**Background**

Regional fire and rescue services carry cameras, sensors and relief loads by drone. They buy the bare airframe by joint tender and fit their own motors, electronics and batteries. They need a folding six-rotor frame that one person can take from a vehicle locker and set up without tools. The maker expects to build 200 a year.

**Goals**

- 1300 mm between opposite rotor axes.
- Take-off mass up to 33 kg: a 4 kg battery, six motor sets of 0.7 kg, the frame, and the rest, about 23 kg, as payload.
- Bare frame mass: 2.0 kg.
- Folded, without motors and propellers: within 700 x 600 x 650 mm, with no loose pieces.
- Each arm locks in both positions and is released by a gloved finger with at most 25 N.
- The battery changes without tools. A damaged arm changes with hand tools, without opening the frame's centre.
- Price to the buyer: 1,400 euros.

**Constraints**

- Thrust up to 2 g. Landing at 3 g on four legs, or half that load on one side alone.
- Motor mounts clamp on a 30 mm round tube and set the rotor axis 10 mm beyond its end. Two 12 AWG power leads and two signal leads run along each arm.
- Battery: 210 x 135 x 100 mm. Supply plug: XT60. Circuit boards: hole squares of 30.5 and 45 mm.
- Payloads hook onto two 10 mm round rails, 166 mm apart, and hang up to 320 mm below them, clear of the ground.
- Outdoor use in dust and light rain, -10 to 40 °C, without routine greasing.
- The maker is a light engineering firm with machining, sheet, moulding and printing shops. It buys in castings, extrusions, composites, springs and standard parts.

## Design

**What the frame must carry**

- Thrust: 33 kg x 9.81 x 2 / 6 = 108 N a rotor. The rotor axis is 467 mm from the fold axis, so each hinge sees 50 N m upward.
- Landing: a 0.7 kg motor set at 3 g bears down with 21 N, or 9.8 N m at the hinge. Each leg takes 33 x 9.81 x 3 / 4 = 243 N.
- Payload: about 224 N a rail at 2 g, and 336 N in a 3 g landing.
- Battery: 120 N at 3 g.

**1. Fold the arms down, like umbrella ribs**

The fold axes lie 186 mm from the centre and the tubes end 457 mm beyond them. Three ways to fold compare as follows:

- Laid along the hub's sides, the arms would spread about 790 mm, over the 700 mm allowed.
- Folded up, they would reach 984 mm above the floor.
- Folded down from an axis 527 mm up, they end 70 mm above the floor.

Down wins. The motors then hang with their axes 60 mm above the floor, which limits their radius. Plug-in arms would leave loose pieces. The arms rise 5 degrees in flight, so the fold is 95 degrees.

**2. Carbon tube and sheet**

Arms, legs, skids and rails are straight carbon-epoxy tubes with 1 mm walls. Aluminium tubes of the same sizes would add about 0.47 kg (413 cm³ x 1.15 g/cm³), which a 2.0 kg target can't spare.

The 30 mm arm is weakest at its cross-drilled stud hole. If the whole moment reached it, 108 N x 443 mm / 496 mm³ = 96 MPa, against 600 MPa.

The price aim rules out moulded carbon shells, whose tools 200 frames a year would have to pay for. Everything in carbon is therefore sawn tube or routed flat sheet.

**3. A hub of two plates, spaced by the hinges**

A single plate 4 mm thick and 33 mm wide would, 24 mm inboard of the fold axis, see 53 N m / 88 mm³ = 602 MPa, more than the sheet's 550. Two plates 44 mm apart turn the same moment into a pair of forces of about 1.2 kN.

The bottom plate is 2 mm and the top 1.5 mm. The six hinge bases stand between them, each held by six M3 screws above and four below. No thread is cut in carbon. Thin walls close the sides, 0.2 mm lower than the gap so that the plates clamp on metal.

**4. Thrust goes into a stop, not into the lock**

The sleeve's back face presses on the noses of the hinge's two cheeks. A latch carrying the thrust would see 50 N m / 17.2 mm = 2.9 kN. With the stop it only props the arm against falling: 9.8 N m / 17.2 mm = 570 N.

The stop acts about 12 mm from the axis, so the pivot's two bushes take 2.1 kN each, or 49 MPa on 6 x 7.1 mm. They are PTFE-lined and run dry, as the brief asks.

Sleeve and base are estimated to peak at 200 and 230 MPa. That is too near the yield of 6061, so both are 7075-T6.

**5. A latch that no load can open**

The latch's land is an arc about its own dowel, so the push of the arm's catch pin passes through the dowel and has no opening moment. Behind the land, a 30 degree wedge takes up play. A shallow wedge would follow the hinge as thrust flexes it, then jam.

When the arm is folded, a toe on the same lever snaps under a ball on the arm's stud. Catch pin and ball each push the lever aside as they come home. Only the tab frees them.

If the tab ended 31 mm from the dowel, a tight hinge with a rough pawl could need 35 N, over the 25 N allowed. It therefore ends 50 mm from the dowel, 1.6 times as far. That leaves 35 / 1.6 = 22 N at its end, lengthens the pull to about 10 mm and still keeps the tab below the canopy's top.

**6. Leads through the hinge**

The lock sits in the hinge's middle. A 7 x 5.3 mm slot on either side passes one power and one signal lead over the knuckle into the hub. The leads need about 20 mm of slack for the fold.

**7. Legs between the folded arms**

The legs splay 20 degrees and set the skids 590 mm apart. The sideways arms hang between them with about 34 mm to spare on each side.

A collar ties each leg to a wing of the brace plate under the battery. Below it the 18 mm tube sees 243 N x sin 20° x 391 mm / 215 mm³ = 151 MPa. A landing on one skid still rolls each socket with up to 22 N m, so two tapered 7075 pillars lead that to the top plate.

**8. Battery and payload share one pair of guides**

Posts 115 mm long leave 105 mm above the tray. The tray slides in two grooved aluminium guides, and two spring plungers lock it.

The guides also run on to the rail hangers and carry the payload to the side posts. The thin brace plate then only has to pass it across the last 6 mm, from guide to post. A rail loaded at midspan sees 336 N x 212 mm / 4 / 58 mm³ = 307 MPa in a 3 g landing, against 600.

**Making**

- Plates, walls and tray: routed. Slots have round ends outside the tabs, because the cutter leaves a radius.
- Tubes: sawn, and drilled in jigs where pinned. Sheet and tube are ordered by full carbon grade, since the ratings hold only at those strengths.
- Hinge bases, sleeves, latches, sockets, collars, posts, guides and hangers: milled aluminium, anodised. The sleeves are then laser-marked with their warning.
- Skid tees: turned, then milled and slit into two clamps.
- Pivot pins: turned from 420 stainless, hardened and ground. Studs, pillars and standoffs: turned.
- Canopy: ABS sheet formed over one tool, which suits this volume and price better than an injection mould.
- Feet and rail grommets: pressed EPDM.
- Latch springs: bought in, coiled from stainless wire.
- Bought: bushes, dowels, plungers, screws, nuts and washers.

**Assembly and service**

1. On the bench, press bushes and catch pin into each sleeve, then fit tube, stud and pinch screws.
2. Put spring, latch and dowel into each base, then hang the arm on its pivot pin.
3. Screw standoffs, pillars, sockets and the six hinges to the bottom plate.
4. Fit the posts. Their upper screws go in from inside the hub, so this comes before the top plate.
5. Stand the walls in their slots and close the hub with top plate and canopy.
6. Build guides, hangers and collars onto the brace plate and screw it to the posts.
7. Push in the legs, then add skids, rails and tray.

To change an arm, take the tray out, disconnect the arm's leads through the openings in the bottom plate, remove one screw and washer, push out the pivot pin, open the latch and draw the arm outward.

**Check against the brief**

- Wheelbase: met, 1302 mm for 1300 with the stated mounts.
- Folded size: met, 618 x 506 x 590 mm over feet and canopy, within 700 x 600 x 650 and with no loose pieces.
- Set-up: needs no tools, as one person works tabs and arms by hand, but the release force is open.
- Frame mass: missed. The pieces add up to an estimated 2.3 kg. Taking out 0.3 kg would mean thinning many pieces and proving them again, so the buyer is asked: will 2.3 kg do?
- Payload: 33 - 4 - 4.2 - 2.3 = 22.5 kg, so missed by 0.5 kg against the 23 kg hoped for. The buyer is asked about this too.
- Thrust and landing: to be tested. The tubes stay at about half their strength or less, but the notch effect of the arm's stud hole has still to be worked out. Hinges and pillars rest on estimates, the pillars' being 255 MPa.
- Arm locks: one latch holds each arm both raised and folded. Its release force is to be tested. The estimate is 8 to 13 N at the end of the tab's curl, and 22 N in a tight hinge with a rough pawl. That hinge could still need 35 x 31 / 37 = 29 N from a finger lying in the curl's hollow, 37 mm from the dowel, and 35 x 31 / 26 = 42 N from one low on the stem. Both miss the 25 N. The manual says to hook a fingertip over the curl's end, but the tab must be reshaped so that a finger can bear only there, or the pawl made to rub less.
- Battery: to be tested. Two pull rings free its tray without tools. It has 105 mm of height, 102 mm under the screw heads that it passes on its way in, and 152 mm between the guides. That leaves only 2 mm for the straps over a pack 100 mm high; thicker ones need longer posts. The two front arms must be raised first, or they stop the tray after about 30 mm.
- Arm change: to be tested. The arm comes off with one screw and its pin, but its leads end inside the hub and must be reached from below.
- Mounts, boards and rails: met, with 30 mm arm tubes, hole squares of 30.5 and 45 mm, and 10 mm rails 166 mm apart.
- Plug: to be tested. The window is 9 x 16 mm, which leaves an XT60 housing almost no play across its width. If it binds, the rear wall's window must grow.
- Leads: to be tested. They have their slots, but must also survive the fold.
- Payload depth: met, 372 mm under the rails for a payload of 320.
- Weather: to be tested. The hub is shielded but not sealed, and the black steel screws and bare steel dowels need watching for rust. Any that rust must become stainless.
- Price: not costed, so the 1,400 euros aren't shown; the milled pieces need quotes before release. Flat sheet, stock tube, a formed canopy and standard screws serve it.

Trade-offs to pass on to the user:

- The pawl must stay dry, because oil lets the arm droop further.
- In a loose hinge the tip may rest 2 to 2.5 mm low until thrust lifts it.
- The tee's upper bolt crosses a hollow leg, so its nut goes only one flat past snug.
- Nothing damps a folding arm; the user lowers it by hand. If it slips, the motor set's 0.7 x 9.81 x 0.467 = 3.2 N m can crush a finger between sleeve and hinge base. Each arm therefore carries a lasting warning, laser-marked on both flanks of its sleeve and repeated in the manual: hold the tube before pulling the tab, and keep fingers out of the hinge.

Open points, none of them settled in the model that follows:

- Release force: it holds up the model's release until tab or pawl is changed and the latch is tried, in a tight hinge with a rough pawl too.
- Frame mass: its release also waits for the buyer's answer.
- Falling arm: the warning doesn't remove the crushing hazard. The hinge needs a guard or a damper, which isn't in the model yet.

design.py (build123d, millimetres) builds the pieces and their assembly, and ends with product, the parts list, where each made piece names the folder of its shop programs. Its other words: bodies: what moves as one, the first standing still; joins: how the copies of a body hold; joints: a tree, each at 0 in the pose drawn; after: joints that move first; holds_by: the pair that keeps a setting, or hand, or load; stops: copies that meet at the end of a range; springs: their two ends; order: each copy with the way it comes from, and how far; show: about six seconds of the product at work; comes_out: pulls right out; carries: the load of its use; yearly: how many are made in a year; spec: the ratings, loads, sizes and flows of such a product. Part 1 of 2:

FILE: design.py
"""Umbrella-folding carbon hexacopter frame, 1300 mm, without motor mounts.

X runs along the skids and the battery tray draws out toward +X. Thrust presses each
arm's sleeve against the noses of its hinge base. A red latch props the raised arm and
hooks the folded one; only its tab, pulled outward, frees either.
"""
import math

from build123d import *


# ---------------------------------------------------------------- screws and clamps
M3, M3_CLEAR, M3_PITCH = 3, 3.2, 0.5
TAP_DRILL, THREAD_DEPTH, SHORT_THREAD, UNDER_TAP = 2.5, 7.5, 6, 1  # blind M3 holes
TUBE_WALL = 1  # roll-wrapped carbon tube, in all four sizes
TUBE_PLAY = 0.1  # of a clamp's bore before it is pinched
CLAMP_WALL = 1.5
SLIT, SLIT_SAW = 1, 32  # width of a clamp's slit, and the saw whose arc ends it
LUG_FILLET, POCKET_ROUND = 1.6, 2.6
LUG_RIM = 3.5  # from a pinch screw's axis to its lug's edge
PINCH_OFFSET = 4.5  # from a tube's skin to its pinch screw
LEAD_IN, KNOB_ROUND = 0.4, 1
COUNTERSINK_D = 6.72  # ISO 10642 M3
DOWEL_D, DOWEL_LENGTH = 3, 20  # the latch's pivot: ISO 8734, hardened
CATCH_D, CATCH_LENGTH, CATCH_LEAD_IN = 4, 10, 0.3  # the arm's catch pin: ISO 8734, hardened
PRESS = 0.02  # the dowels' seats are reamed so much under size

# ---------------------------------------------------------------- landing gear
FOOT_D, FOOT_LENGTH, FOOT_END, FOOT_BORE = 28, 28, 3, 15.4
FOOT_BAND_D, FOOT_BAND, FOOT_GROOVE_D, FOOT_GROOVE_W = 26, 6, 21, 3
FOOT_EDGE, FOOT_END_ROUND = 1.2, 3
SKID_D, SKID_LENGTH = 16, 500
LEG_D, LEG_LENGTH, LEG_SPLAY = 18, 500, 20
LEG_X, LEG_Y = 58.5, 116  # where a leg's axis meets the hub
LEG_CLAMP_D = LEG_D + 2 * CLAMP_WALL
LEG_LUG_W = 10
LEG_PINCH = LEG_D / 2 + PINCH_OFFSET
SOCKET_LENGTH, SOCKET_FLOOR = 30, 8
SOCKET_FLANGE_D, SOCKET_FLANGE_T, SOCKET_EAR_D = 22, 6, 11
SOCKET_SCREW_PITCH, SOCKET_BORE = 31, 15
SOCKET_SEAT, SOCKET_SEAT_D = 4, 6  # screw seats, square to the hub
SOCKET_SAW = (22, -20)  # last centre of the slitting saw
TEE_TOP, TEE_FLOOR, TEE_BOTTOM, TEE_ROUND = 35, 15.5, 10, 10  # from the skid's axis
TEE_BOLTS, TEE_STRAP_W = (11, 28), LEG_CLAMP_D + 0.2  # the lower bolt pinches the skid, the upper one the leg
TEE_DRAIN, JAW_SLIT = 9, 1.5  # between the leg's floor and the skid
TEE_SEAT, TEE_SEAT_D = LEG_CLAMP_D / 2 - 0.4, 6.5  # spot faces under the heads and the nuts
COLLAR_T, COLLAR_LENGTH, COLLAR_TONGUE, COLLAR_TONGUE_W = 8, 25, 38, 14
COLLAR_SCREW_Y = 135
COLLAR_POCKETS, COLLAR_POCKET_DEPTH = ((-36.5, -27), (-20, -13)), 6.5  # in the tongue, under the brace's wing
LEG_SPAN = SOCKET_FLOOR + LEG_LENGTH + TEE_FLOOR
Z_HUB = FOOT_D / 2 + LEG_SPAN * math.cos(math.radians(LEG_SPLAY))  # the hub's underside

# ---------------------------------------------------------------- hub
ARMS, FIRST_ARM = 6, 30
PLATE_T, TOP_PLATE_T, HUB_GAP, HUB_APOTHEM = 2, 1.5, 44, 147
Z_FLOOR = Z_HUB + PLATE_T
Z_DECK = Z_FLOOR + HUB_GAP + TOP_PLATE_T
LOBE_FILLET, LOBE_CORNER, LOWER_LOBE_R = 6, 2, 173
WALL_T, WALL_LENGTH, WALL_APOTHEM = 1.5, 126.5, 144
WALL_H = HUB_GAP - 0.2  # the plates clamp on the hinge bases and standoffs, never on a wall
TAB_W, TAB_PITCH, TAB_PLAY, TAB_RELIEF = 16, 64, 0.25, 2.2
PLUG_WINDOW, PLUG_Y = (9, 16), 34  # takes an XT60 plug
ACCESS = (80, 85, 28)  # half length, half width and corner of the opening under the canopy
STRAP_SLOT, STRAP_SLOT_X = (15, 3), 104.5
TIE_SLOT, TIE_SLOT_Y = (7, 3), 116.5
BOARD_SQUARES = (30.5, 45)  # flight controller and power board holes
LEAD_SLOT, LEAD_SLOT_Y = (76, 58, 22), 63  # ways for the battery leads
END_SLOT, END_SLOT_X = (62, 104, 26), 77
STANDOFF_HEX = 5
# A touchdown on one skid rolls each leg's socket with up to 22 N m, which its two pillars lead to the top plate
PILLAR_FOOT_D, PILLAR_FOOT, PILLAR_D, PILLAR_CONE, PILLAR_SHANK, PILLAR_TOP_D = 11, 1, 7.5, 3, 12, 5

# ---------------------------------------------------------------- canopy
CANOPY = (87.5, 93, 29.5, 35)  # half length, half width, and the corner's cut along each
CANOPY_H, CANOPY_EAVE, CANOPY_TOP = 36.5, 23, (44, 46)
CANOPY_T, CANOPY_RIM_T = 1, 1.1  # the sheet thins least at the rim
CANOPY_DRAFT, CANOPY_EDGE = 3, 2.8
CANOPY_RIM, CANOPY_EAR_D, CANOPY_EAR = 4.5, 9, (52, 100)
RECESS, RECESS_AT, RECESS_DEPTH, RECESS_DRAFT = (15, 16), 31, 1.5, 30  # in the rear of the roof, so far down its slope

# ---------------------------------------------------------------- hinge: x outward and z up, from the fold axis
FOLD_R, FOLD_HEIGHT = 186, 19
DIHEDRAL = 5
FOLD_RANGE = 90 + DIHEDRAL
Z_FOLD = Z_FLOOR + FOLD_HEIGHT
BASE_W, CHEEK_T = 33, 6
BASE_GAP = BASE_W - 2 * CHEEK_T
BASE_TOP, BASE_BACK, BASE_FRONT, BASE_FOOT = HUB_GAP - FOLD_HEIGHT, -55, -5, -14
BASE_FILLET, BASE_CHAMFER = 1.6, 0.5
NOSE, NOSE_TOP, NOSE_ROUND = 6.5, 15, 7.5  # the raised arm's stop face lies NOSE from the fold axis
NOSE_LOW = 0.3 - NOSE  # the folded arm clears the nose and lands in the saddle
UPPER_WINDOW, WINDOW_SILL = (-26, -12.5), 11
LOWER_WINDOW, WINDOW_DEPTH = (-27, -21.5, -15.5, 1), CHEEK_T + 2
UPPER_WAIST, LOWER_WAIST, WAIST_ROUND = (-47, -34), (-42, -30.5), 5.5  # lightening notches
BASE_HEEL = -50  # the cheeks' rear end on the bottom plate
BAR_TOP, SADDLE_W = -12, 10  # the front cross bar stops the shut latch, and its saddle the folded arm
BRIDGE, BRIDGE_TOP = (-47, -42.5), -4  # carries the latch spring
EYE_R = 4  # of the lugs that carry the latch, and of its own eye
WEB_T, WEB = 2, (-28.5, -9.2, 15)  # inside the hub the cheeks are thinned between their screws
TOP_SCREWS_X, BOTTOM_SCREWS_X = (-51, -30, -9), (-46, -18)
BASE_SCREW_Y = (BASE_W - CHEEK_T) / 2
PIVOT_D, PIVOT_PLAY, PIVOT_HEAD_D, PIVOT_HEAD_T = 6, 0.02, 8, 1.5  # ground to f7; at 2 g each bush carries 2.1 kN
PIVOT_LENGTH = BASE_W + 0.1  # the washer seats on the pin's end and leaves the cheeks free
PIVOT_SOCKET, PIVOT_SOCKET_DEPTH = 2.55, 2.5  # a 2.5 hex key holds the pin while its screw is turned
BUSH_D, BUSH_LENGTH, BUSH_FLANGE_D, BUSH_WALL = 8, 8, 12, 1  # ISO 3547, sold oversize for an H7 seat; 49 MPa on it at 2 g
WASHER_D, WASHER_T = 9, 0.8  # ISO 7093
SMALL_WASHER_D, SMALL_WASHER_T = 7, 0.5  # ISO 7089

# ---------------------------------------------------------------- arm: x along the tube, from the fold axis
ARM_D, ARM_LENGTH, ARM_RISE = 30, 447, 4.5
ARM_PLAY = 0.05  # of the sleeve's bore before it is pinched
SLEEVE_D = ARM_D + 2 * CLAMP_WALL
SLEEVE_FLOOR, SLEEVE_MOUTH = 10, 45
SLEEVE_LUG_W, SLEEVE_LUG_LENGTH, SLEEVE_LUG_ROUND = 12, 4 * LUG_RIM, 2
SLEEVE_PINCH_Z = ARM_RISE - ARM_D / 2 - PINCH_OFFSET
SLEEVE_PINCH_X = (SLEEVE_MOUTH - LUG_RIM, SLEEVE_MOUTH - 3 * LUG_RIM)
KNUCKLE_W, KNUCKLE_FILLET = BASE_GAP - 2 * BUSH_WALL - 0.2, 3.2  # one solid knuckle takes both bushes
TONGUE_W, TONGUE_TIP_R, TONGUE_ROOT = CATCH_LENGTH, 3.7, 13
FORK_W, FORK_END = 5.2, -7.5  # the tongue is forked round the latch's pawl
# The lock lies in the hinge's middle. On either side of it a free lane takes one 12 AWG power lead and a signal lead
# from a slot in the sleeve's back, over the knuckle and the latch's lugs, into the hub
LEAD_WAY, LEAD_WAY_AT = (7, 5.3), (7.85, 11.9)
STUD_X, STUD_D, STUD_HOLE, TUBE_STUD_HOLE = 24, 4.95, 5, 5.1
SLEEVE_SAW = (STUD_X + 9.5, -23.5)  # last centre of the slitting saw: the slit ends in the stud's hole, which relieves it
STUD_SEAT = SLEEVE_D / 2 - 0.5  # from the tube's axis to the flats under the collar and the washer
STUD_LENGTH = 2 * STUD_SEAT  # the screw is tightened on metal; the tube's walls only bear on the shank
STUD_COLLAR_D, STUD_COLLAR_T = SMALL_WASHER_D, 0.8
STUD_NECK_D, STUD_ROOT_D, STUD_BALL_D, STUD_REACH = 3.6, 4.5, 5.5, 8.2  # from the collar's seat to the ball's centre
STUD_FLATS = 6  # on the collar, for a spanner

# ---------------------------------------------------------------- latch, in the hinge's coordinates
LATCH_W, LATCH_PLAY, LATCH_RANGE = 8, 0.2, 12
LATCH_PIVOT, CATCH = (-31, 11), (-16.5, -7)  # the lever's dowel and the arm's catch pin
LATCH_BORE = 3.03
STEM_X, STEM_T = -23, 3
TAB_START, TAB_R, TAB_ANGLE = 48, 17, 50  # the tab ends 50 from the dowel, so that a rough pawl needs 22 N there, and below the canopy's top
TAIL_BACK, TAIL_END = -26.5, -30
PAWL_W, PAWL_SWEEP, RAMP_TOP = FORK_W - 0.4, 24.6, 8  # the latch is thinned where the fork sweeps past
# Degrees of latch: the pawl's land is concentric with the dowel, from PAWL_LAND before the catch pin to PAWL_SEAT behind it
PAWL_LAND, PAWL_SEAT, PAWL_PLAY = 5.5, 2.5, 0.03
PAWL_WEDGE, TAKE_UP = 30, 6  # behind the land a wedge of this slope takes up play, over so many degrees of latch
TOE_PLAY, TOE_OVER = 0.2, 2.5  # under the folded arm's ball, and degrees past it
LATCH_FILLET = 1.6
LATCH_SLOT_W, TAIL_SLOT = 10, (-34.5, -15)
SPRING_D, SPRING_WIRE, SPRING_COILS, SPRING_FREE = 6, 0.8, 11, 28  # 8 to 13 N at the tab's end
SPRING_Z, SPRING_POCKET_D = (BAR_TOP + BRIDGE_TOP) / 2, 6.2
SPRING_SEATS = (BRIDGE[1] - 3, TAIL_BACK + 1.5)
SPRING_FITTED = SPRING_SEATS[1] - SPRING_SEATS[0]

# ---------------------------------------------------------------- battery bay
POST_LENGTH, POST_W, POST_T = 115, 12, 5
SIDE_POST, REAR_POST = (55, 85.5), (117.5, 30)
POST_HOLE_D, POST_HOLES, POST_HOLE_PITCH, POST_FIRST_HOLE = 7.5, 9, 10, 21.5
POST_WINDOW, POST_WINDOWS, POST_WINDOW_PITCH = (29, 7), 3, 32.5
Z_BRACE = Z_HUB - POST_LENGTH  # top of the brace plate
BRACE_T, BRACE_END, BRACE_HALF_W, BRACE_WAIST, BRACE_CORNER = 1.5, 123, 96, 83, 5
WING_X, WING_END, WING_BLEND = (45, 72), 147, 24
BRACE_WINDOW, BRACE_WINDOWS, BRACE_FIRST_WINDOW = (26, 126), 4, 54  # under the tray
GUIDE_BACK, GUIDE_W, GUIDE_H, GUIDE_Y = -85, 7, 12, 79.4
GUIDE_POCKETS, GUIDE_POCKET_W, GUIDE_LEDGE = ((-82, -65), (-50, 50), (65, 82)), 5, 1.2  # in its underside, clear of the posts
FUNNEL, HORN_H = (83, 94), 19  # the groove opens 4 down and 7 up between these stations
FLARE, FLARE_W, FLARE_WALL, FLARE_H = 96.5, 3, 1.5, 15  # and from this one on, sideways
PAD, PAD_T, PAD_CORNER = (9, 25), 4, 2  # the hangers' screws go through the guide's ends
LOCK_RIM, RAMP_START, RAMP_TOE = 4, 3, 0.4  # the ramp lifts the plunger's pin and ends RAMP_START before its hole's axis
TRAY_LIFT, TRAY_PLAY = 8, 0.25
Z_TRAY = Z_BRACE + TRAY_LIFT
TRAY_X, TRAY_HALF_W, TRAY_CORNER = (POST_T / 2 - REAR_POST[0], 122), 80, 4
TRAY_EAR_X, TRAY_EAR_HALF_W = 104, 90
TRAY_SLOT, TRAY_SLOT_PITCH, TRAY_SLOTS = (20, 3), 9, 8
TRAY_ROWS, TRAY_FIRST_ROW, TRAY_ROW_PITCH = 5, 94, 44
TRAY_PULL_X = 110
TRAY_TRAVEL = FUNNEL[0] - TRAY_X[0]
RAIL_D, RAIL_LENGTH, RAIL_Y, RAIL_DROP = 10, 260, 83, 12
HANGER_X, HANGER_D, HANGER_T, HANGER_BORE, HANGER_SCREW_PITCH = 106, 22, 6, 14, 16
GROMMET_D, GROMMET_LIP, GROMMET_BORE = 17, 1.5, 9.4
GROMMET_WAIST = HANGER_BORE + 0.2  # tight in its hanger
PLUNGER_X, PLUNGER_THREAD, PLUNGER_PIN, PLUNGER_TRAVEL = 114, 6, 4, 4
PLUNGER_HEX, PLUNGER_HEX_T, PLUNGER_NECK, PLUNGER_HEAD = 10, 2, 5, 6.5
PLUNGER_REACH = PLATE_T + TRAY_LIFT - PAD_T - 0.5
PLUNGER_EYE, PLUNGER_EYE_D = PLUNGER_NECK + PLUNGER_HEAD / 2, 3.2
PLUNGER_HOLE, PLUNGER_CLEAR = PLUNGER_PIN + 0.6, PLUNGER_THREAD + 0.4
THIN_NUT_T = 3  # ISO 4035 M6
RING_D, RING_WIRE, RING_LEAN = 18, 1.6, 22

ON_FLOOR = (Align.CENTER, Align.CENTER, Align.MIN)
HANGING = (Align.CENTER, Align.CENTER, Align.MAX)
UNDERSIDE = Plane((0, 0, 0), x_dir=(1, 0, 0), z_dir=(0, 0, -1))


def polar(length, angle, origin=(0, 0)):
    return (origin[0] + length * math.cos(math.radians(angle)), origin[1] + length * math.sin(math.radians(angle)))


def turned(point, angle):
    return polar(math.hypot(*point), math.degrees(math.atan2(point[1], point[0])) + angle)


def four(x, y):
    return [(x, y), (-x, y), (-x, -y), (x, -y)]


def pair(x, y):
    return [(x, y), (x, -y)]


def nearest(sketch, *points):
    """The corners of a sketch that lie at these points."""
    return [sketch.vertices().sort_by_distance((*point, 0))[0] for point in points]


def between(x0, x1, y0, y1):
    """Corners of an upright rectangle."""
    return [(x0, y0), (x1, y0), (x1, y1), (x0, y1)]


def octagon(half_x, half_y, cut_x, cut_y):
    half = [(half_x, cut_y - half_y), (half_x, half_y - cut_y), (half_x - cut_x, half_y), (cut_x - half_x, half_y)]
    return half + [(-x, -y) for x, y in half]


def tapped_hole(depth=THREAD_DEPTH):
    """A blind M3 hole below each of the present locations."""
    CounterBoreHole(TAP_DRILL / 2, M3 / 2, depth, depth + UNDER_TAP)


def on_latch(x, z, tilt):
    """Where an upright edge of the latch passes the height z when the latch is pulled open by so many degrees."""
    tilt = math.radians(tilt)
    return LATCH_PIVOT[0] + (x - LATCH_PIVOT[0]) / math.cos(tilt) + (z - LATCH_PIVOT[1]) * math.tan(tilt)


def bearing(start, end):
    return math.degrees(math.atan2(end[1] - start[1], end[0] - start[0]))


def tangent(start, start_r, end, end_r):
    """The straight that touches two circles, on the left of the way from the first to the second."""
    normal = bearing(start, end) + math.degrees(math.acos((start_r - end_r) / math.dist(start, end)))
    return polar(start_r, normal, start), polar(end_r, normal, end)


def mouths(piece, d, axis):
    """The outermost edges, along an axis, of the hole of this diameter."""
    rims = piece.edges().filter_by(GeomType.CIRCLE).filter_by(lambda edge: math.isclose(2 * edge.radius, d)).group_by(axis)
    return rims[0] + rims[-1]


ARM_ANGLES = [FIRST_ARM + 360 / ARMS * k for k in range(ARMS)]
WALL_ANGLES = [angle - FIRST_ARM for angle in ARM_ANGLES]
SOCKET_SCREWS = four(LEG_X - SOCKET_SCREW_PITCH / 2, LEG_Y) + four(LEG_X + SOCKET_SCREW_PITCH / 2, LEG_Y)
CANOPY_SCREWS = four(*CANOPY_EAR)
POST_SCREWS = four(*SIDE_POST) + pair(-REAR_POST[0], REAR_POST[1])
TOP_HINGE_SCREWS = [turned((FOLD_R + x, y), a) for a in ARM_ANGLES for x in TOP_SCREWS_X for y in (BASE_SCREW_Y, -BASE_SCREW_Y)]
BOTTOM_HINGE_SCREWS = [turned((FOLD_R + x, y), a) for a in ARM_ANGLES for x in BOTTOM_SCREWS_X for y in (BASE_SCREW_Y, -BASE_SCREW_Y)]
GUIDE_SCREWS = four(SIDE_POST[0], GUIDE_Y)
FRONT_HANGER_SCREWS, REAR_HANGER_SCREWS = (pair(x, RAIL_Y - HANGER_SCREW_PITCH / 2) + pair(x, RAIL_Y + HANGER_SCREW_PITCH / 2) for x in (HANGER_X, -HANGER_X))
GROOVE_Y, PAD_Y, PAD_X = TRAY_HALF_W + TRAY_PLAY - GUIDE_Y, RAIL_Y - GUIDE_Y, HANGER_X - PAD[0] / 2  # in the left guide
COLLAR_Y = LEG_Y + (POST_LENGTH + BRACE_T) * math.tan(math.radians(LEG_SPLAY))  # the leg's axis under the brace
COLLAR_MID = COLLAR_T / 2 * math.tan(math.radians(LEG_SPLAY))
CATCH_IN_SLEEVE = turned(CATCH, -DIHEDRAL)
FOLDED_BALL = (ARM_RISE - STUD_SEAT - STUD_REACH, -STUD_X)
TAIL_FRONT = FOLDED_BALL[0] - STUD_BALL_D / 2 - TOE_PLAY
BAR_BACK = on_latch(TAIL_FRONT, -FOLD_HEIGHT, -TAKE_UP)
# The slot in the top plate lets the tab's curl through, and its front end stops the opened latch.
LATCH_SLOT = (LATCH_PIVOT[0] - 1, on_latch(STEM_X + STEM_T / 2, BASE_TOP + TOP_PLATE_T, LATCH_RANGE))


# ================================================================ hub
def hub_plate(lobe_end, latch_slot):
    """Outline of both hub plates, with the slots for the walls' tabs and the latches."""
    with BuildSketch() as plate:
        RegularPolygon(HUB_APOTHEM, ARMS, major_radius=False, rotation=FIRST_ARM)
        with PolarLocations(lobe_end / 2, ARMS, FIRST_ARM):
            Rectangle(lobe_end, BASE_W)
        corners = plate.vertices().sort_by_distance((0, 0, 0))
        fillet(corners[:2 * ARMS], LOBE_FILLET)
        fillet(plate.vertices().sort_by_distance((0, 0, 0))[-2 * ARMS:], LOBE_CORNER)
        with PolarLocations(WALL_APOTHEM, ARMS), GridLocations(0, TAB_PITCH, 1, 2):
            SlotCenterToCenter(TAB_W + TAB_PLAY, WALL_T + TAB_PLAY, rotation=90, mode=Mode.SUBTRACT)
        with PolarLocations(FOLD_R + sum(latch_slot) / 2, ARMS, FIRST_ARM):
            RectangleRounded(latch_slot[1] - latch_slot[0], LATCH_SLOT_W, (LATCH_SLOT_W - LATCH_W) / 2, mode=Mode.SUBTRACT)
    return plate.sketch


def make_top_plate():
    blank = hub_plate(FOLD_R + BASE_FRONT, LATCH_SLOT)
    with BuildPart() as plate:
        extrude(blank, TOP_PLATE_T)
        with BuildSketch() as openings:
            Polygon(*octagon(*ACCESS, ACCESS[2]), align=None)
            fillet(openings.vertices(), LOBE_FILLET)
            with GridLocations(2 * STRAP_SLOT_X, 0, 2, 1):
                SlotOverall(*STRAP_SLOT, rotation=90)
            with GridLocations(0, 2 * TIE_SLOT_Y, 1, 2):
                SlotOverall(*TIE_SLOT, rotation=90)
            with Locations(*TOP_HINGE_SCREWS, *SOCKET_SCREWS, *CANOPY_SCREWS):
                Circle(M3_CLEAR / 2)
        extrude(amount=PLATE_T, mode=Mode.SUBTRACT)
    return plate.part


def make_bottom_plate():
    blank = hub_plate(LOWER_LOBE_R, TAIL_SLOT)
    with BuildPart() as plate:
        extrude(blank, PLATE_T)
        with BuildSketch():
            with GridLocations(0, 2 * LEAD_SLOT_Y, 1, 2):
                RectangleRounded(*LEAD_SLOT)
            with GridLocations(2 * END_SLOT_X, 0, 2, 1):
                RectangleRounded(*END_SLOT)
            for square in BOARD_SQUARES:
                with GridLocations(square, square, 2, 2):
                    Circle(M3_CLEAR / 2)
            with Locations(*BOTTOM_HINGE_SCREWS, *SOCKET_SCREWS, *CANOPY_SCREWS, *POST_SCREWS):
                Circle(M3_CLEAR / 2)
        extrude(amount=PLATE_T, mode=Mode.SUBTRACT)
    return plate.part


def make_side_wall():
    with BuildPart() as wall:
        with BuildSketch():
            Rectangle(WALL_LENGTH, WALL_H)
            with GridLocations(TAB_PITCH, 0, 2, 1):
                Rectangle(TAB_W, WALL_H + 2 * TOP_PLATE_T)
            # A relief beside each tab lets the wall's edge seat on the plate.
            with GridLocations(TAB_PITCH, WALL_H, 2, 2), GridLocations(TAB_W + TAB_RELIEF, 0, 2, 1):
                Circle(TAB_RELIEF / 2, mode=Mode.SUBTRACT)
        extrude(amount=WALL_T)
    return wall.part


def make_rear_wall():
    plain = make_side_wall()
    with BuildPart() as wall:
        add(plain)
        with BuildSketch(), Locations((-PLUG_Y, 0)):
            RectangleRounded(*PLUG_WINDOW, TAB_RELIEF / 2)
        extrude(amount=WALL_T, mode=Mode.SUBTRACT)
    return wall.part


def make_standoff():
    with BuildPart() as standoff:
        with BuildSketch():
            RegularPolygon(STANDOFF_HEX / 2, 6, major_radius=False)
        extrude(amount=HUB_GAP)
        Hole(TAP_DRILL / 2)
        with Locations(UNDERSIDE, Plane.XY.offset(HUB_GAP)):
            tapped_hole()
    return standoff.part


def make_leg_pillar():
    """Stands on a leg socket's screw between the hub plates, and tapers as its bending moment falls."""
    foot, shank = PILLAR_FOOT_D / 2, PILLAR_D / 2
    with BuildPart() as pillar:
        with BuildSketch(Plane.XZ):
            Polygon((0, 0), (foot, 0), (foot, PILLAR_FOOT), (shank, PILLAR_CONE), (shank, PILLAR_SHANK), (PILLAR_TOP_D / 2, HUB_GAP), (0, HUB_GAP), align=None)
        revolve(axis=Axis.Z)
        Hole(TAP_DRILL / 2)
        with Locations(UNDERSIDE, Plane.XY.offset(HUB_GAP)):
            tapped_hole()
    return pillar.part


def canopy_body(inset):
    """The canopy's dome as a solid, that far inside its outer skin: an octagon under a hipped roof."""
    half_x, half_y, cut_x, cut_y = CANOPY
    rise = CANOPY_H - CANOPY_EAVE
    with BuildPart() as walls:
        for z in (0, CANOPY_H):
            with BuildSketch(Plane.XY.offset(z)):
                Polygon(*octagon(half_x, half_y, cut_x, cut_y), align=None)
                if shrink := inset + z * math.tan(math.radians(CANOPY_DRAFT)):
                    offset(amount=-shrink, kind=Kind.INTERSECTION)
        loft(ruled=True)
    with BuildPart() as dome:
        spread = (CANOPY_H + rise) / rise
        with BuildSketch(Plane.XY.offset(-rise - inset)):
            Rectangle(*(2 * (top + (half - top) * spread) for top, half in zip(CANOPY_TOP, CANOPY)))
        with BuildSketch(Plane.XY.offset(CANOPY_H - inset)):
            Rectangle(*(2 * top for top in CANOPY_TOP))
        loft(ruled=True)
        add(walls.part, mode=Mode.INTERSECT)
        fillet([edge for edge in dome.edges() if edge.center().Z > 1], CANOPY_EDGE - inset)
        roof = Plane((-CANOPY_TOP[0], 0, CANOPY_H), x_dir=(CANOPY_TOP[0] - half_x, 0, -rise), z_dir=(-rise, 0, half_x - CANOPY_TOP[0]))
        for height in (-RECESS_DEPTH - inset, RECESS_DEPTH):
            grow = inset + height * math.tan(math.radians(RECESS_DRAFT))
            with BuildSketch(roof.offset(height)), Locations((RECESS_AT, 0)):
                RectangleRounded(RECESS[0] + 2 * grow, RECESS[1] + 2 * grow, CANOPY_EDGE + grow)
        loft(ruled=True, mode=Mode.SUBTRACT)
    return dome.part


def canopy_rim():
    with BuildSketch() as rim:
        Polygon(*octagon(*CANOPY), align=None)
        offset(amount=CANOPY_RIM)
        with Locations(*[(x, y - math.copysign(CANOPY_EAR_D / 2, y)) for x, y in CANOPY_SCREWS]):
            SlotCenterToCenter(CANOPY_EAR_D, CANOPY_EAR_D, rotation=90)
    return rim.sketch


def make_canopy():
    rim, skin, room = canopy_rim(), canopy_body(0), canopy_body(CANOPY_T)
    with BuildPart() as canopy:
        extrude(rim, CANOPY_RIM_T)
        add(skin)
        add(room, mode=Mode.SUBTRACT)
        with Locations(*CANOPY_SCREWS):
            Hole(M3_CLEAR / 2)
    return canopy.part


# ================================================================ hinge
def hinge_base_profile():
    """A cheek seen along the fold axis. The nose's front stops the raised arm."""
    lean = math.radians(DIHEDRAL)
    nose_low, nose_high = ((NOSE / math.cos(lean) - z * math.tan(lean), z) for z in (NOSE_LOW, NOSE_TOP))
    upper_waist, lower_waist = between(*UPPER_WAIST, WINDOW_SILL, BASE_TOP), between(*LOWER_WAIST, -FOLD_HEIGHT, 0)
    with BuildSketch() as cheek:
        Polygon((BASE_HEEL, -FOLD_HEIGHT), (BASE_FOOT, -FOLD_HEIGHT), (BASE_FOOT, NOSE_LOW), nose_low, nose_high, (BASE_FRONT, NOSE_TOP),
                (BASE_FRONT, BASE_TOP), (BASE_BACK, BASE_TOP), (BASE_BACK, WEB[2] - 1), (BASE_HEEL, 0), align=None)
        fillet(nearest(cheek, nose_low), NOSE_ROUND)
        for notch in (upper_waist, lower_waist, between(*UPPER_WINDOW, WINDOW_SILL, BASE_TOP)):
            Polygon(*notch, align=None, mode=Mode.SUBTRACT)
        fillet(nearest(cheek, *upper_waist[:2], *lower_waist[2:], (BASE_HEEL, 0)), WAIST_ROUND)
        fillet(nearest(cheek, (BASE_FOOT, NOSE_LOW)), KNUCKLE_FILLET)
        fillet(nearest(cheek, (BASE_FRONT, NOSE_TOP), *((x, WINDOW_SILL) for x in UPPER_WINDOW)), BASE_FILLET)
    return cheek.sketch


def rounded_box(x0, x1, y0, y1, radius):
    with BuildSketch() as box, Locations(((x0 + x1) / 2, (y0 + y1) / 2)):
        RectangleRounded(x1 - x0, y1 - y0, radius)
    return box.sketch


def hinge_gap(x0=2 * BASE_BACK, x1=-BASE_BACK):
    """In plan, a room between the cheeks."""
    return rounded_box(x0, x1, -BASE_GAP / 2, BASE_GAP / 2, WAIST_ROUND)


def rooms_above():
    """What is open to the top between the cheeks: each room in plan, and the height of its floor."""
    lugs, slot = (LATCH_PIVOT[0] - EYE_R, LATCH_PIVOT[0] + EYE_R), (LATCH_W + LATCH_PLAY) / 2
    return {"lanes for the leads": (hinge_gap(), LATCH_PIVOT[1] + EYE_R),
            "behind the lugs": (hinge_gap(x1=lugs[0]), BRIDGE_TOP),
            "fork": (hinge_gap(x0=lugs[1]), BAR_TOP),
            "slot for the latch": (rounded_box(BRIDGE[1], BAR_BACK, -slot, slot, KNUCKLE_FILLET), LATCH_PIVOT[1] - EYE_R - 1)}


def rooms_below():
    """What is open to the underside: each room in plan, and the height of its roof."""
    return {"under the bridge": (hinge_gap(x1=BAR_BACK), BAR_TOP),
            "behind the bridge": (hinge_gap(x1=BRIDGE[0]), 0),
            "under the lugs": (hinge_gap(BRIDGE[1], BAR_BACK), LATCH_PIVOT[1] - EYE_R)}


def hinge_saddle():
    """In plan, the pad on the cross bar in which the folded sleeve lies."""
    with BuildSketch() as saddle:
        Polygon(*between(BAR_BACK, 0, -SADDLE_W / 2, SADDLE_W / 2), align=None)
        Polygon(*between(BAR_BACK, BASE_FOOT, -BASE_GAP / 2, BASE_GAP / 2), align=None)
        with Locations((ARM_RISE, 0)):
            Circle(SLEEVE_D / 2, mode=Mode.SUBTRACT)
        fillet(nearest(saddle, *pair(BASE_FOOT, SADDLE_W / 2)), BASE_FILLET)
    return saddle.sketch


def hinge_web():
    return rounded_box(BASE_BACK - 2 * WAIST_ROUND, *WEB, WAIST_ROUND)


def make_hinge_base():
    cheek, window, web = hinge_base_profile(), rounded_box(*LOWER_WINDOW, BASE_FILLET), hinge_web()
    above, below, saddle = rooms_above(), rooms_below(), hinge_saddle()
    with BuildPart() as base:
        extrude(Plane.XZ * cheek, BASE_W / 2, both=True)
        for side in (1, -1):
            extrude(Plane.XZ.offset(side * BASE_W / 2) * window, -side * WINDOW_DEPTH, mode=Mode.SUBTRACT)
        outsides = base.edges().group_by(Axis.Y)
        chamfer(outsides[0] + outsides[-1], BASE_CHAMFER)
        extrude(Plane.XY.offset(BAR_TOP) * saddle, -FOLD_HEIGHT - BAR_TOP, dir=(0, 0, 1))
        for rooms, reach in ((above, HUB_GAP), (below, -HUB_GAP)):
            for room, level in rooms.values():
                extrude(Plane.XY.offset(level) * room, reach, mode=Mode.SUBTRACT)
        for side in (1, -1):
            extrude(Plane.XZ.offset(side * BASE_W / 2) * web, -side * (CHEEK_T - WEB_T), mode=Mode.SUBTRACT)
        with Locations(Plane.XZ):
            Hole(PIVOT_D / 2)
            with Locations(LATCH_PIVOT):
                Hole((DOWEL_D - PRESS) / 2)
        chamfer(mouths(base, PIVOT_D, Axis.Y) + mouths(base, DOWEL_D - PRESS, Axis.Y), LEAD_IN)
        with Locations(Plane.YZ.offset(SPRING_SEATS[0])), Locations((0, SPRING_Z)):
            Cylinder(SPRING_POCKET_D / 2, BRIDGE[1] - SPRING_SEATS[0], align=ON_FLOOR, mode=Mode.SUBTRACT)
        for face, rows in ((Plane.XY.offset(BASE_TOP), TOP_SCREWS_X), (UNDERSIDE.offset(FOLD_HEIGHT), BOTTOM_SCREWS_X)):
            with Locations(face), Locations(*[point for x in rows for point in pair(x, BASE_SCREW_Y)]):
                tapped_hole()
    return base.part


def sleeve_section(lug):
    """The sleeve seen along its tube, with or without the pinch lug."""
    with BuildSketch() as section:
        with Locations((0, ARM_RISE)):
            Circle(SLEEVE_D / 2)
        if lug:
            Polygon(*between(-SLEEVE_LUG_W / 2, SLEEVE_LUG_W / 2, SLEEVE_PINCH_Z - LUG_RIM, 0), align=None)
            fillet(nearest(section, *((side * SLEEVE_LUG_W / 2, ARM_RISE - SLEEVE_D / 2) for side in (1, -1))), LUG_FILLET)
    return section.sketch


def sleeve_knuckle(tongue):
    """The knuckle on the sleeve's back plate, seen along the fold axis, with or without the tongue that carries the catch pin."""
    root = (NOSE, TONGUE_ROOT)
    with BuildSketch() as knuckle:
        Circle(NOSE)
        Polygon(*between(0, NOSE, -NOSE, NOSE), align=None)
        Polygon(*between(NOSE, SLEEVE_FLOOR, ARM_RISE - SLEEVE_D / 2, ARM_RISE + SLEEVE_D / 2), align=None)
        fillet(nearest(knuckle, *pair(NOSE, NOSE)), KNUCKLE_FILLET)
        if tongue:
            with Locations(CATCH_IN_SLEEVE):
                Circle(TONGUE_TIP_R)
            Polygon(root, *tangent(CATCH_IN_SLEEVE, TONGUE_TIP_R, root, 0)[:1], *tangent((0, 0), NOSE, CATCH_IN_SLEEVE, TONGUE_TIP_R)[::-1], (NOSE, 0), align=None)
            fillet(nearest(knuckle, root), KNUCKLE_FILLET)
    return knuckle.sketch


def lead_ways():
    with BuildSketch() as slots, Locations((0, LEAD_WAY_AT[1])), GridLocations(2 * LEAD_WAY_AT[0], 0, 2, 1):
        SlotOverall(*LEAD_WAY, rotation=90)
    return slots.sketch


def stud_flats():
    """Seen from the side, the cuts across the barrel that seat the stud's collar and washer."""
    with BuildSketch() as cuts, Locations((STUD_X, ARM_RISE)), GridLocations(0, 2 * (STUD_SEAT + KNUCKLE_FILLET), 1, 2):
        SlotCenterToCenter(SMALL_WASHER_D, 2 * KNUCKLE_FILLET)
    return cuts.sketch


def make_arm_sleeve():
    """At 2 g the root of its knuckle sees 200 MPa and the pivot hole of its base 230 MPa, half of what 7075-T6 yields at."""
    barrel, clamp, slots, flats = sleeve_section(False), sleeve_section(True), lead_ways(), stud_flats()
    knuckle, tongue = sleeve_knuckle(False), sleeve_knuckle(True)
    lug_x, lug_z = SLEEVE_MOUTH - SLEEVE_LUG_LENGTH, SLEEVE_PINCH_Z - LUG_RIM
    with BuildPart() as sleeve:
        extrude(Plane.XZ * knuckle, KNUCKLE_W / 2, both=True)
        extrude(Plane.XZ * tongue, TONGUE_W / 2, both=True)
        with Locations((FORK_END, 0, 0)):
            Box(SLEEVE_D, FORK_W, SLEEVE_D, align=(Align.MAX, Align.CENTER, Align.CENTER), mode=Mode.SUBTRACT)
        extrude(Plane.YZ.offset(NOSE) * barrel, -SLEEVE_D, mode=Mode.INTERSECT)
        extrude(Plane.YZ.offset(NOSE) * barrel, lug_x - NOSE)
        extrude(Plane.YZ.offset(lug_x) * clamp, SLEEVE_LUG_LENGTH)
        fillet(sleeve.edges().filter_by(Axis.Y).filter_by_position(Axis.Z, lug_z - 0.1, lug_z + 0.1), SLEEVE_LUG_ROUND)
        with Locations(Plane.YZ.offset(SLEEVE_MOUTH)), Locations((0, ARM_RISE)):
            CounterSinkHole((ARM_D + ARM_PLAY) / 2, ARM_D / 2 + LEAD_IN, SLEEVE_MOUTH - SLEEVE_FLOOR, 90)
        extrude(Plane.YZ * slots, SLEEVE_FLOOR, mode=Mode.SUBTRACT)
        floor = sleeve.faces().filter_by(Axis.X).filter_by_position(Axis.X, SLEEVE_FLOOR - 0.1, SLEEVE_FLOOR + 0.1)[0]
        chamfer(floor.inner_wires().edges(), LEAD_IN)
        with Locations(Plane.XZ):
            Hole(BUSH_D / 2)
            with Locations(CATCH_IN_SLEEVE):
                Hole((CATCH_D - PRESS) / 2)
            with Locations(*[(x, SLEEVE_PINCH_Z) for x in SLEEVE_PINCH_X]):
                Hole(M3 / 2)
                Cylinder(M3_CLEAR / 2, SLEEVE_LUG_W, align=ON_FLOOR, mode=Mode.SUBTRACT)
        chamfer(mouths(sleeve, BUSH_D, Axis.Y), BUSH_WALL)
        chamfer(mouths(sleeve, CATCH_D - PRESS, Axis.Y), CATCH_LEAD_IN)
        with BuildSketch(Plane.XZ), Locations((SLEEVE_SAW[0] + SLIT_SAW / 2, SLEEVE_SAW[1])):
            SlotCenterToCenter(SLIT_SAW, SLIT_SAW)
        extrude(amount=SLIT / 2, both=True, mode=Mode.SUBTRACT)
        with Locations((STUD_X, 0, ARM_RISE)):
            Hole(STUD_HOLE / 2)
        extrude(Plane.XZ * flats, SLEEVE_D, both=True, mode=Mode.SUBTRACT)
    return sleeve.part


def latch_profile():
    """The lever, shut. Pawl and toe both lie below its dowel and swing inward to let go.

    The pawl stands on the raised arm's catch pin with a land that is an arc about the dowel, so no load can cam it open.
    A wedge behind the land takes up the arm's play. It starts in a round and grows too steep to lock itself, so it gives back
    what it gains while thrust flexes the hinge; if a shock drives it right back, the pin stays on the land.
    The toe lies under the folded arm's ball; its face is an arc about the dowel, so the arm can't cam it open.
    Catch pin and ball each push the lever aside as they come home.
    """
    face_r, seat = math.dist(LATCH_PIVOT, CATCH) - CATCH_D / 2 - PAWL_PLAY, bearing(LATCH_PIVOT, CATCH)
    knee, tip = (polar(face_r, seat + turn, LATCH_PIVOT) for turn in (-PAWL_SEAT, PAWL_LAND))
    centre = polar(-face_r, seat - PAWL_SEAT + PAWL_WEDGE, knee)
    throat = polar(face_r, -math.degrees(math.acos((TAIL_FRONT - centre[0]) / face_r)), centre)
    cup, heel = FOLDED_BALL[0] - TAIL_FRONT, (TAIL_FRONT, FOLDED_BALL[1])
    toe_r = math.dist(LATCH_PIVOT, FOLDED_BALL) + cup
    toe = [polar(toe_r, bearing(LATCH_PIVOT, FOLDED_BALL) + turn, LATCH_PIVOT) for turn in (0, TOE_OVER)]
    front, back, curl = STEM_X + STEM_T / 2, STEM_X - STEM_T / 2, (STEM_X - TAB_R, TAB_START)
    eye = [polar(EYE_R, angle, LATCH_PIVOT) for angle in (90, 180, 240)]
    shoulder, waist = (back, eye[0][1]), (TAIL_BACK, eye[2][1] - 4)
    with BuildSketch() as lever:
        with BuildLine():
            Polyline((back, TAB_START), shoulder, eye[0])
            ThreePointArc(*eye)
            Polyline(eye[2], waist, (TAIL_BACK, TAIL_END), (toe[1][0], TAIL_END), toe[1])
            RadiusArc(toe[1], toe[0], toe_r)
            RadiusArc(toe[0], heel, cup)
            Line(heel, throat)
            RadiusArc(throat, knee, -face_r)
            RadiusArc(knee, tip, -face_r)
            Polyline(tip, (front, RAMP_TOP), (front, TAB_START))
            outer = CenterArc(curl, TAB_R + STEM_T / 2, 0, TAB_ANGLE)
            inner = CenterArc(curl, TAB_R - STEM_T / 2, 0, TAB_ANGLE)
            ThreePointArc(outer @ 1, polar(STEM_T / 2, TAB_ANGLE + 90, polar(TAB_R, TAB_ANGLE, curl)), inner @ 1)
        make_face()
        fillet(nearest(lever, (TAIL_BACK, TAIL_END)), LATCH_FILLET)
        fillet(nearest(lever, shoulder, waist, throat, knee, (front, RAMP_TOP)), KNUCKLE_FILLET)
    return lever.sketch


def make_latch():
    lever = latch_profile()
    with BuildPart() as latch:
        extrude(Plane.XZ * lever, LATCH_W / 2, both=True)
        with Locations(Plane.XZ.offset(PAWL_W / 2), Plane.ZX.offset(PAWL_W / 2)):
            Cylinder(PAWL_SWEEP, LATCH_W, align=ON_FLOOR, mode=Mode.SUBTRACT)
        with Locations(Plane.XZ), Locations(LATCH_PIVOT):
            Hole(LATCH_BORE / 2)
        chamfer(mouths(latch, LATCH_BORE, Axis.Y), LEAD_IN)
        with Locations(Plane.YZ.offset(SPRING_SEATS[1])), Locations((0, SPRING_Z)):
            Cylinder(SPRING_POCKET_D / 2, STEM_T, align=HANGING, mode=Mode.SUBTRACT)
    return latch.part


def make_latch_spring():
    with BuildPart() as spring:
        Cylinder(SPRING_D / 2, SPRING_FITTED, align=ON_FLOOR)
        Hole(SPRING_D / 2 - SPRING_WIRE)
    return spring.part


def make_pivot_pin():
    with BuildPart() as pin:
        Cylinder((PIVOT_D - PIVOT_PLAY) / 2, PIVOT_LENGTH, align=ON_FLOOR)
        chamfer(pin.edges().sort_by(Axis.Z)[-1], LEAD_IN)
        Cylinder(PIVOT_HEAD_D / 2, PIVOT_HEAD_T, align=HANGING)
        fillet(pin.edges().sort_by(Axis.Z)[0], KNOB_ROUND)
        Hole(TAP_DRILL / 2)
        with Locations((0, 0, PIVOT_LENGTH)):
            tapped_hole(SHORT_THREAD)
        with BuildSketch(Plane.XY.offset(-PIVOT_HEAD_T)):
            RegularPolygon(PIVOT_SOCKET / 2, 6, major_radius=False)
        extrude(amount=PIVOT_SOCKET_DEPTH, mode=Mode.SUBTRACT)
    return pin.part


def make_catch_stud():
    """Pins the tube in its sleeve; the latch's toe snaps under its ball when the arm is folded."""
    neck = math.sqrt(STUD_BALL_D ** 2 - STUD_NECK_D ** 2) / 2 - STUD_REACH
    with BuildPart() as stud:
        with BuildSketch(Plane.XZ):
            with BuildLine():
                Polyline((STUD_NECK_D / 2, neck), (STUD_ROOT_D / 2, -STUD_COLLAR_T), (STUD_COLLAR_D / 2, -STUD_COLLAR_T), (STUD_COLLAR_D / 2, 0),
                         (STUD_D / 2, 0), (STUD_D / 2, STUD_LENGTH), (0, STUD_LENGTH), (0, -STUD_REACH - STUD_BALL_D / 2))
                ThreePointArc((0, -STUD_REACH - STUD_BALL_D / 2), (STUD_BALL_D / 2, -STUD_REACH), (STUD_NECK_D / 2, neck))
            make_face()
        revolve(axis=Axis.Z)
        chamfer(stud.edges().filter_by(GeomType.CIRCLE).sort_by(Axis.Z)[-1], CATCH_LEAD_IN)
        Box(STUD_FLATS, SLEEVE_D, 3 * STUD_LENGTH, mode=Mode.INTERSECT)
        with Locations((0, 0, STUD_LENGTH)):
            tapped_hole()
    return stud.part


# ================================================================ tubes
def tube(diameter, length):
    with BuildPart() as stock:
        with BuildSketch():
            Circle(diameter / 2)
            Circle(diameter / 2 - TUBE_WALL, mode=Mode.SUBTRACT)
        extrude(amount=length)
    return stock.part


def make_arm_tube():
    """Its open end takes a 30 mm motor mount."""
    stock = tube(ARM_D, ARM_LENGTH)
    with BuildPart() as arm:
        add(stock)
        with Locations(Plane.YZ), Locations((0, STUD_X - SLEEVE_FLOOR)):
            Hole(TUBE_STUD_HOLE / 2)
    return arm.part


def make_leg_tube():
    stock = tube(LEG_D, LEG_LENGTH)
    with BuildPart() as leg:
        add(stock)
        with Locations(Plane.XZ), Locations((0, TEE_BOLTS[1] - TEE_FLOOR)):
            Hole(M3_CLEAR / 2)
    return leg.part


def make_skid_tube():
    return tube(SKID_D, SKID_LENGTH)


def make_payload_rail():
    """Takes the hooks of a gimbal for 10 mm rails."""
    return tube(RAIL_D, RAIL_LENGTH)


# ================================================================ landing gear
def socket_section():
    with BuildSketch() as section:
        Circle(LEG_CLAMP_D / 2)
        Polygon(*between(-LEG_LUG_W / 2, LEG_LUG_W / 2, 0, LEG_PINCH + LUG_RIM), align=None)
        fillet(nearest(section, *((side * LEG_LUG_W / 2, LEG_D / 2) for side in (1, -1))), LUG_FILLET)
        fillet(section.vertices().group_by(Axis.Y)[-1], 1)
    return section.sketch


def socket_flange():
    ear = SOCKET_SCREW_PITCH / 2
    lean = math.degrees(math.acos((SOCKET_FLANGE_D - SOCKET_EAR_D) / SOCKET_SCREW_PITCH))
    inner, outer = polar(SOCKET_FLANGE_D / 2, lean), polar(SOCKET_EAR_D / 2, lean, (ear, 0))
    half = [(outer[0], -outer[1]), outer, inner, (-inner[0], inner[1])]
    with BuildSketch() as flange:
        Polygon(*half, *((-x, -y) for x, y in half), align=None)
        Circle(SOCKET_FLANGE_D / 2)
        with GridLocations(SOCKET_SCREW_PITCH, 0, 2, 1):
            Circle(SOCKET_EAR_D / 2)
    return flange.sketch

def make_leg_socket():
    """Z runs up the leg; the flange is a wedge whose top lies under the hub."""
    clamp, flange, hub = socket_section(), socket_flange(), Plane.XY.rotated((-LEG_SPLAY, 0, 0))
    with BuildPart() as socket:
        extrude(flange, SOCKET_FLANGE_T, both=True)
        split(bisect_by=hub, keep=Keep.BOTTOM)
        with Locations((0, 0, -SOCKET_LENGTH)):
            Cylinder(LEG_CLAMP_D / 2, SOCKET_LENGTH - SOCKET_FLANGE_T, align=ON_FLOOR)
        extrude(Plane.XY.offset(-SOCKET_LENGTH) * clamp, 2 * LUG_RIM)
        with Locations(UNDERSIDE.offset(SOCKET_LENGTH)):
            CounterSinkHole((LEG_D + TUBE_PLAY) / 2, LEG_D / 2 + LEAD_IN, SOCKET_LENGTH - SOCKET_FLOOR, 90)
        Hole(SOCKET_BORE / 2)
        with Locations(hub.offset(-SOCKET_SEAT)), GridLocations(SOCKET_SCREW_PITCH, 0, 2, 1):
            Hole(M3_CLEAR / 2)
            Cylinder(SOCKET_SEAT_D / 2, SOCKET_FLANGE_T, align=HANGING, mode=Mode.SUBTRACT)
        with Locations(Plane.YZ), Locations((LEG_PINCH, LUG_RIM - SOCKET_LENGTH)):
            Hole(M3 / 2)
            Cylinder(M3_CLEAR / 2, LEG_LUG_W, align=HANGING, mode=Mode.SUBTRACT)
        with BuildSketch(Plane.YZ), Locations((SOCKET_SAW[0], SOCKET_SAW[1] - SLIT_SAW / 2)):
            SlotCenterToCenter(SLIT_SAW, SLIT_SAW, rotation=90)
        extrude(amount=SLIT / 2, both=True, mode=Mode.SUBTRACT)
    return socket.part


def collar_outline():
    with BuildSketch() as outline:
        with Locations((0, COLLAR_MID)):
            SlotOverall(COLLAR_LENGTH, LEG_CLAMP_D, rotation=90)
        Polygon(*between(-COLLAR_TONGUE_W / 2, COLLAR_TONGUE_W / 2, -COLLAR_TONGUE, 0), align=None)
        Polygon(*between(-LEG_PINCH - LUG_RIM, 0, COLLAR_MID - LEG_LUG_W / 2, COLLAR_MID + LEG_LUG_W / 2), align=None)
        fillet(nearest(outline, *((side * COLLAR_TONGUE_W / 2, -LEG_D / 2) for side in (1, -1)),
                       *((-LEG_D / 2, COLLAR_MID + side * LEG_LUG_W / 2) for side in (1, -1))), LUG_FILLET)
        fillet(outline.vertices().group_by(Axis.Y)[0] + outline.vertices().group_by(Axis.X)[0], 1)
    return outline.sketch


def collar_pockets():
    half = COLLAR_TONGUE_W / 2 - CLAMP_WALL
    return [rounded_box(-half, half, *span, POCKET_ROUND) for span in COLLAR_POCKETS]


def make_leg_collar():
    """Lies flat under a wing of the brace plate; only its bore leans with the leg."""
    outline, pockets = collar_outline(), collar_pockets()
    with BuildPart() as collar:
        extrude(outline, -COLLAR_T)
        for pocket in pockets:
            extrude(pocket, -COLLAR_POCKET_DEPTH, mode=Mode.SUBTRACT)
        with Locations(Plane.XY.rotated((LEG_SPLAY, 0, 0))):
            Hole((LEG_D + TUBE_PLAY) / 2)
        with Locations((0, COLLAR_SCREW_Y - COLLAR_Y)):
            Hole(M3 / 2)
        with Locations(Plane.XZ.offset(-COLLAR_MID)), Locations((-LEG_PINCH, -COLLAR_T / 2)):
            Hole(M3 / 2, LEG_LUG_W)
            Cylinder(M3_CLEAR / 2, LEG_LUG_W, align=HANGING, mode=Mode.SUBTRACT)
            Box(LEG_CLAMP_D, 2 * COLLAR_T, SLIT, mode=Mode.SUBTRACT)
    return collar.part


def make_skid_tee():
    """Two clamps, each closed by its own bolt: a cross slit under the leg's floor parts the skid's jaw from the leg's collar.

    The upper bolt crosses the hollow leg: its lock nut is turned one flat past the point where the leg stops rocking, and no further.
    """
    with BuildPart() as tee:
        with Locations((0, 0, -TEE_BOTTOM)):
            Cylinder(LEG_CLAMP_D / 2, TEE_BOTTOM + TEE_TOP, align=ON_FLOOR)
        with BuildSketch(Plane.YZ), Locations((0, TEE_TOP - TEE_BOTTOM)):
            RectangleRounded(TEE_STRAP_W, 2 * TEE_TOP, TEE_ROUND)
        extrude(amount=LEG_CLAMP_D, both=True, mode=Mode.INTERSECT)
        with Locations((0, 0, TEE_TOP)):
            CounterSinkHole((LEG_D + TUBE_PLAY) / 2, LEG_D / 2 + LEAD_IN, TEE_TOP - TEE_FLOOR, 90)
            Hole(TEE_DRAIN / 2, TEE_TOP)
        with Locations(Plane.YZ):
            Hole((SKID_D + TUBE_PLAY) / 2)
        with PolarLocations(0, 2), Locations(Plane.XZ.offset(TEE_SEAT)), Locations(*[(0, z) for z in TEE_BOLTS]):
            Hole(M3_CLEAR / 2)
            Cylinder(TEE_SEAT_D / 2, CLAMP_WALL, align=ON_FLOOR, mode=Mode.SUBTRACT)
        with Locations((0, 0, TEE_FLOOR)):
            Box(2 * LEG_CLAMP_D, LEG_CLAMP_D, SLIT, align=(Align.CENTER, Align.MAX, Align.MAX), mode=Mode.SUBTRACT)
        # One wall is slit from the mouth to the skid, the other only beside the jaw.
        Box(LEG_CLAMP_D, SLIT, TEE_TOP, align=(Align.MIN, Align.CENTER, Align.MIN), mode=Mode.SUBTRACT)
        with BuildSketch(Plane.YZ), Locations((0, TEE_FLOOR / 2)):
            SlotOverall(TEE_FLOOR, JAW_SLIT, rotation=90)
        extrude(amount=-LEG_CLAMP_D, mode=Mode.SUBTRACT)
    return tee.part


def make_foot():
    with BuildPart() as foot:
        with BuildSketch(Plane.XZ) as half:
            Polygon(*between(0, FOOT_BAND_D / 2, 0, FOOT_LENGTH), align=None)
            Polygon(*between(0, FOOT_D / 2, FOOT_BAND, FOOT_LENGTH - FOOT_BAND), align=None)
            for z in (FOOT_BAND, FOOT_LENGTH - FOOT_BAND - FOOT_GROOVE_W):
                Polygon(*between(FOOT_GROOVE_D / 2, FOOT_D, z, z + FOOT_GROOVE_W), align=None, mode=Mode.SUBTRACT)
            fillet(half.vertices().filter_by_position(Axis.X, FOOT_BORE / 2, FOOT_D).filter_by_position(Axis.Y, 1, FOOT_LENGTH - 1), FOOT_EDGE)
            fillet(nearest(half, (FOOT_BAND_D / 2, 0), (FOOT_BAND_D / 2, FOOT_LENGTH)), FOOT_END_ROUND)
        revolve(axis=Axis.Z)
        with Locations((0, 0, FOOT_LENGTH)):
            CounterSinkHole(FOOT_BORE / 2, FOOT_BORE / 2 + 1, FOOT_LENGTH - FOOT_END, 90)
    return foot.part


# ================================================================ battery bay
def post_blank():
    with BuildPart() as post:
        Box(POST_W, POST_T, POST_LENGTH, align=ON_FLOOR)
        with Locations(UNDERSIDE, Plane.XY.offset(POST_LENGTH)):
            tapped_hole()
    return post.part


def make_side_post():
    blank = post_blank()
    with BuildPart() as post:
        add(blank)
        with Locations(Plane.XZ), Locations(*[(0, POST_FIRST_HOLE + k * POST_HOLE_PITCH) for k in range(POST_HOLES)]):
            Hole(POST_HOLE_D / 2)
    return post.part


def make_rear_post():
    blank = post_blank()
    with BuildPart() as post:
        add(blank)
        with BuildSketch(Plane.XZ), Locations((0, POST_LENGTH / 2)), GridLocations(0, POST_WINDOW_PITCH, 1, POST_WINDOWS):
            RectangleRounded(*POST_WINDOW, LUG_FILLET, rotation=90)
        extrude(amount=POST_T, both=True, mode=Mode.SUBTRACT)
    return post.part


def make_brace_plate():
    """Lies under the tray; its four wings tie the legs together."""
    with BuildPart() as brace:
        with BuildSketch() as plate:
            Polygon(*between(0, BRACE_END, -BRACE_WAIST, BRACE_WAIST), align=None)
            Polygon(*between(WING_X[0], BRACE_END, -BRACE_HALF_W, BRACE_HALF_W), align=None)
            Polygon(*between(*WING_X, -WING_END, WING_END), align=None)
            fillet(nearest(plate, *pair(WING_X[1], BRACE_HALF_W)), WING_BLEND)
            fillet(nearest(plate, *pair(WING_X[0], BRACE_WAIST)), WING_BLEND / 2)
            fillet(nearest(plate, *pair(BRACE_END, BRACE_HALF_W), *between(*WING_X, -WING_END, WING_END)), BRACE_CORNER)
            mirror(about=Plane.YZ)
            with Locations(*[(BRACE_FIRST_WINDOW - k * TRAY_ROW_PITCH, 0) for k in range(BRACE_WINDOWS)]):
                RectangleRounded(*BRACE_WINDOW, BRACE_CORNER, mode=Mode.SUBTRACT)
        extrude(amount=BRACE_T)
        with Locations(*POST_SCREWS, *four(LEG_X, COLLAR_SCREW_Y), *GUIDE_SCREWS, *FRONT_HANGER_SCREWS, *REAR_HANGER_SCREWS):
            Hole(M3_CLEAR / 2)
    return brace.part


def guide_wall():
    """In plan, what stands above the guide's pads: the bar, and its flared front end."""
    half, lip = GUIDE_W / 2, GROOVE_Y + FLARE_W
    with BuildSketch() as wall:
        Polygon((-PAD_X, -half), (FUNNEL[1], -half), (FUNNEL[1], GROOVE_Y), (FLARE, GROOVE_Y), (PAD_X, lip), (PAD_X, lip + FLARE_WALL),
                (FLARE, half), (-PAD_X, half), align=None)
        fillet(nearest(wall, (FLARE, half)), WAIST_ROUND)
    return wall.sketch


def guide_sole():
    """In plan, what lies on the brace plate: the bar, a pad over each hanger and the block with the lock's hole."""
    half, wall, pad_front = GUIDE_W / 2, guide_wall(), PAD_X + PAD[0]
    with BuildSketch() as sole:
        add(wall)
        Polygon((0, -half), (PAD_X, -half), (PAD_X, GROOVE_Y + FLARE_W), align=None)
        Polygon(*between(HANGER_X, BRACE_END, -half, PAD_Y + LOCK_RIM), align=None)
        with Locations((0, PAD_Y)), GridLocations(2 * HANGER_X, 0, 2, 1):
            RectangleRounded(*PAD, PAD_CORNER)
        fillet(nearest(sole, *pair(-PAD_X, half), (PAD_X, -half), (PAD_X, GROOVE_Y + FLARE_W + FLARE_WALL), (pad_front, -half), (pad_front, PAD_Y + LOCK_RIM)), POCKET_ROUND)
    return sole.sketch


def guide_side():
    """Seen from the side: a tail to the rear hanger, the bar, the horn that keeps the tray off the bar's top, and the plunger's ramp."""
    back = -PAD_X - PAD[0]
    with BuildSketch() as side:
        Polygon((back, 0), (BRACE_END, 0), (BRACE_END, RAMP_TOE), (PLUNGER_X + RAMP_START, PAD_T), (PAD_X, PAD_T), (PAD_X, FLARE_H), (FUNNEL[1], HORN_H),
                (FUNNEL[0], GUIDE_H), (GUIDE_BACK, GUIDE_H), (GUIDE_BACK, TRAY_LIFT), (-PAD_X, PAD_T), (back, PAD_T), align=None)
        fillet(nearest(side, (FUNNEL[0], GUIDE_H), (GUIDE_BACK, TRAY_LIFT)), POCKET_ROUND)
    return side.sketch


def guide_groove():
    """The tray's groove and its funnel, seen from the side."""
    roof = TRAY_LIFT + PLATE_T + TRAY_PLAY
    with BuildSketch() as groove:
        Polygon((-PAD_X, TRAY_LIFT), (FUNNEL[0], TRAY_LIFT), (FUNNEL[1], PAD_T), (PAD_X, PAD_T), (PAD_X, roof + HORN_H - GUIDE_H),
                (FUNNEL[1], roof + HORN_H - GUIDE_H), (FUNNEL[0], roof), (-PAD_X, roof), align=None)
    return groove.sketch
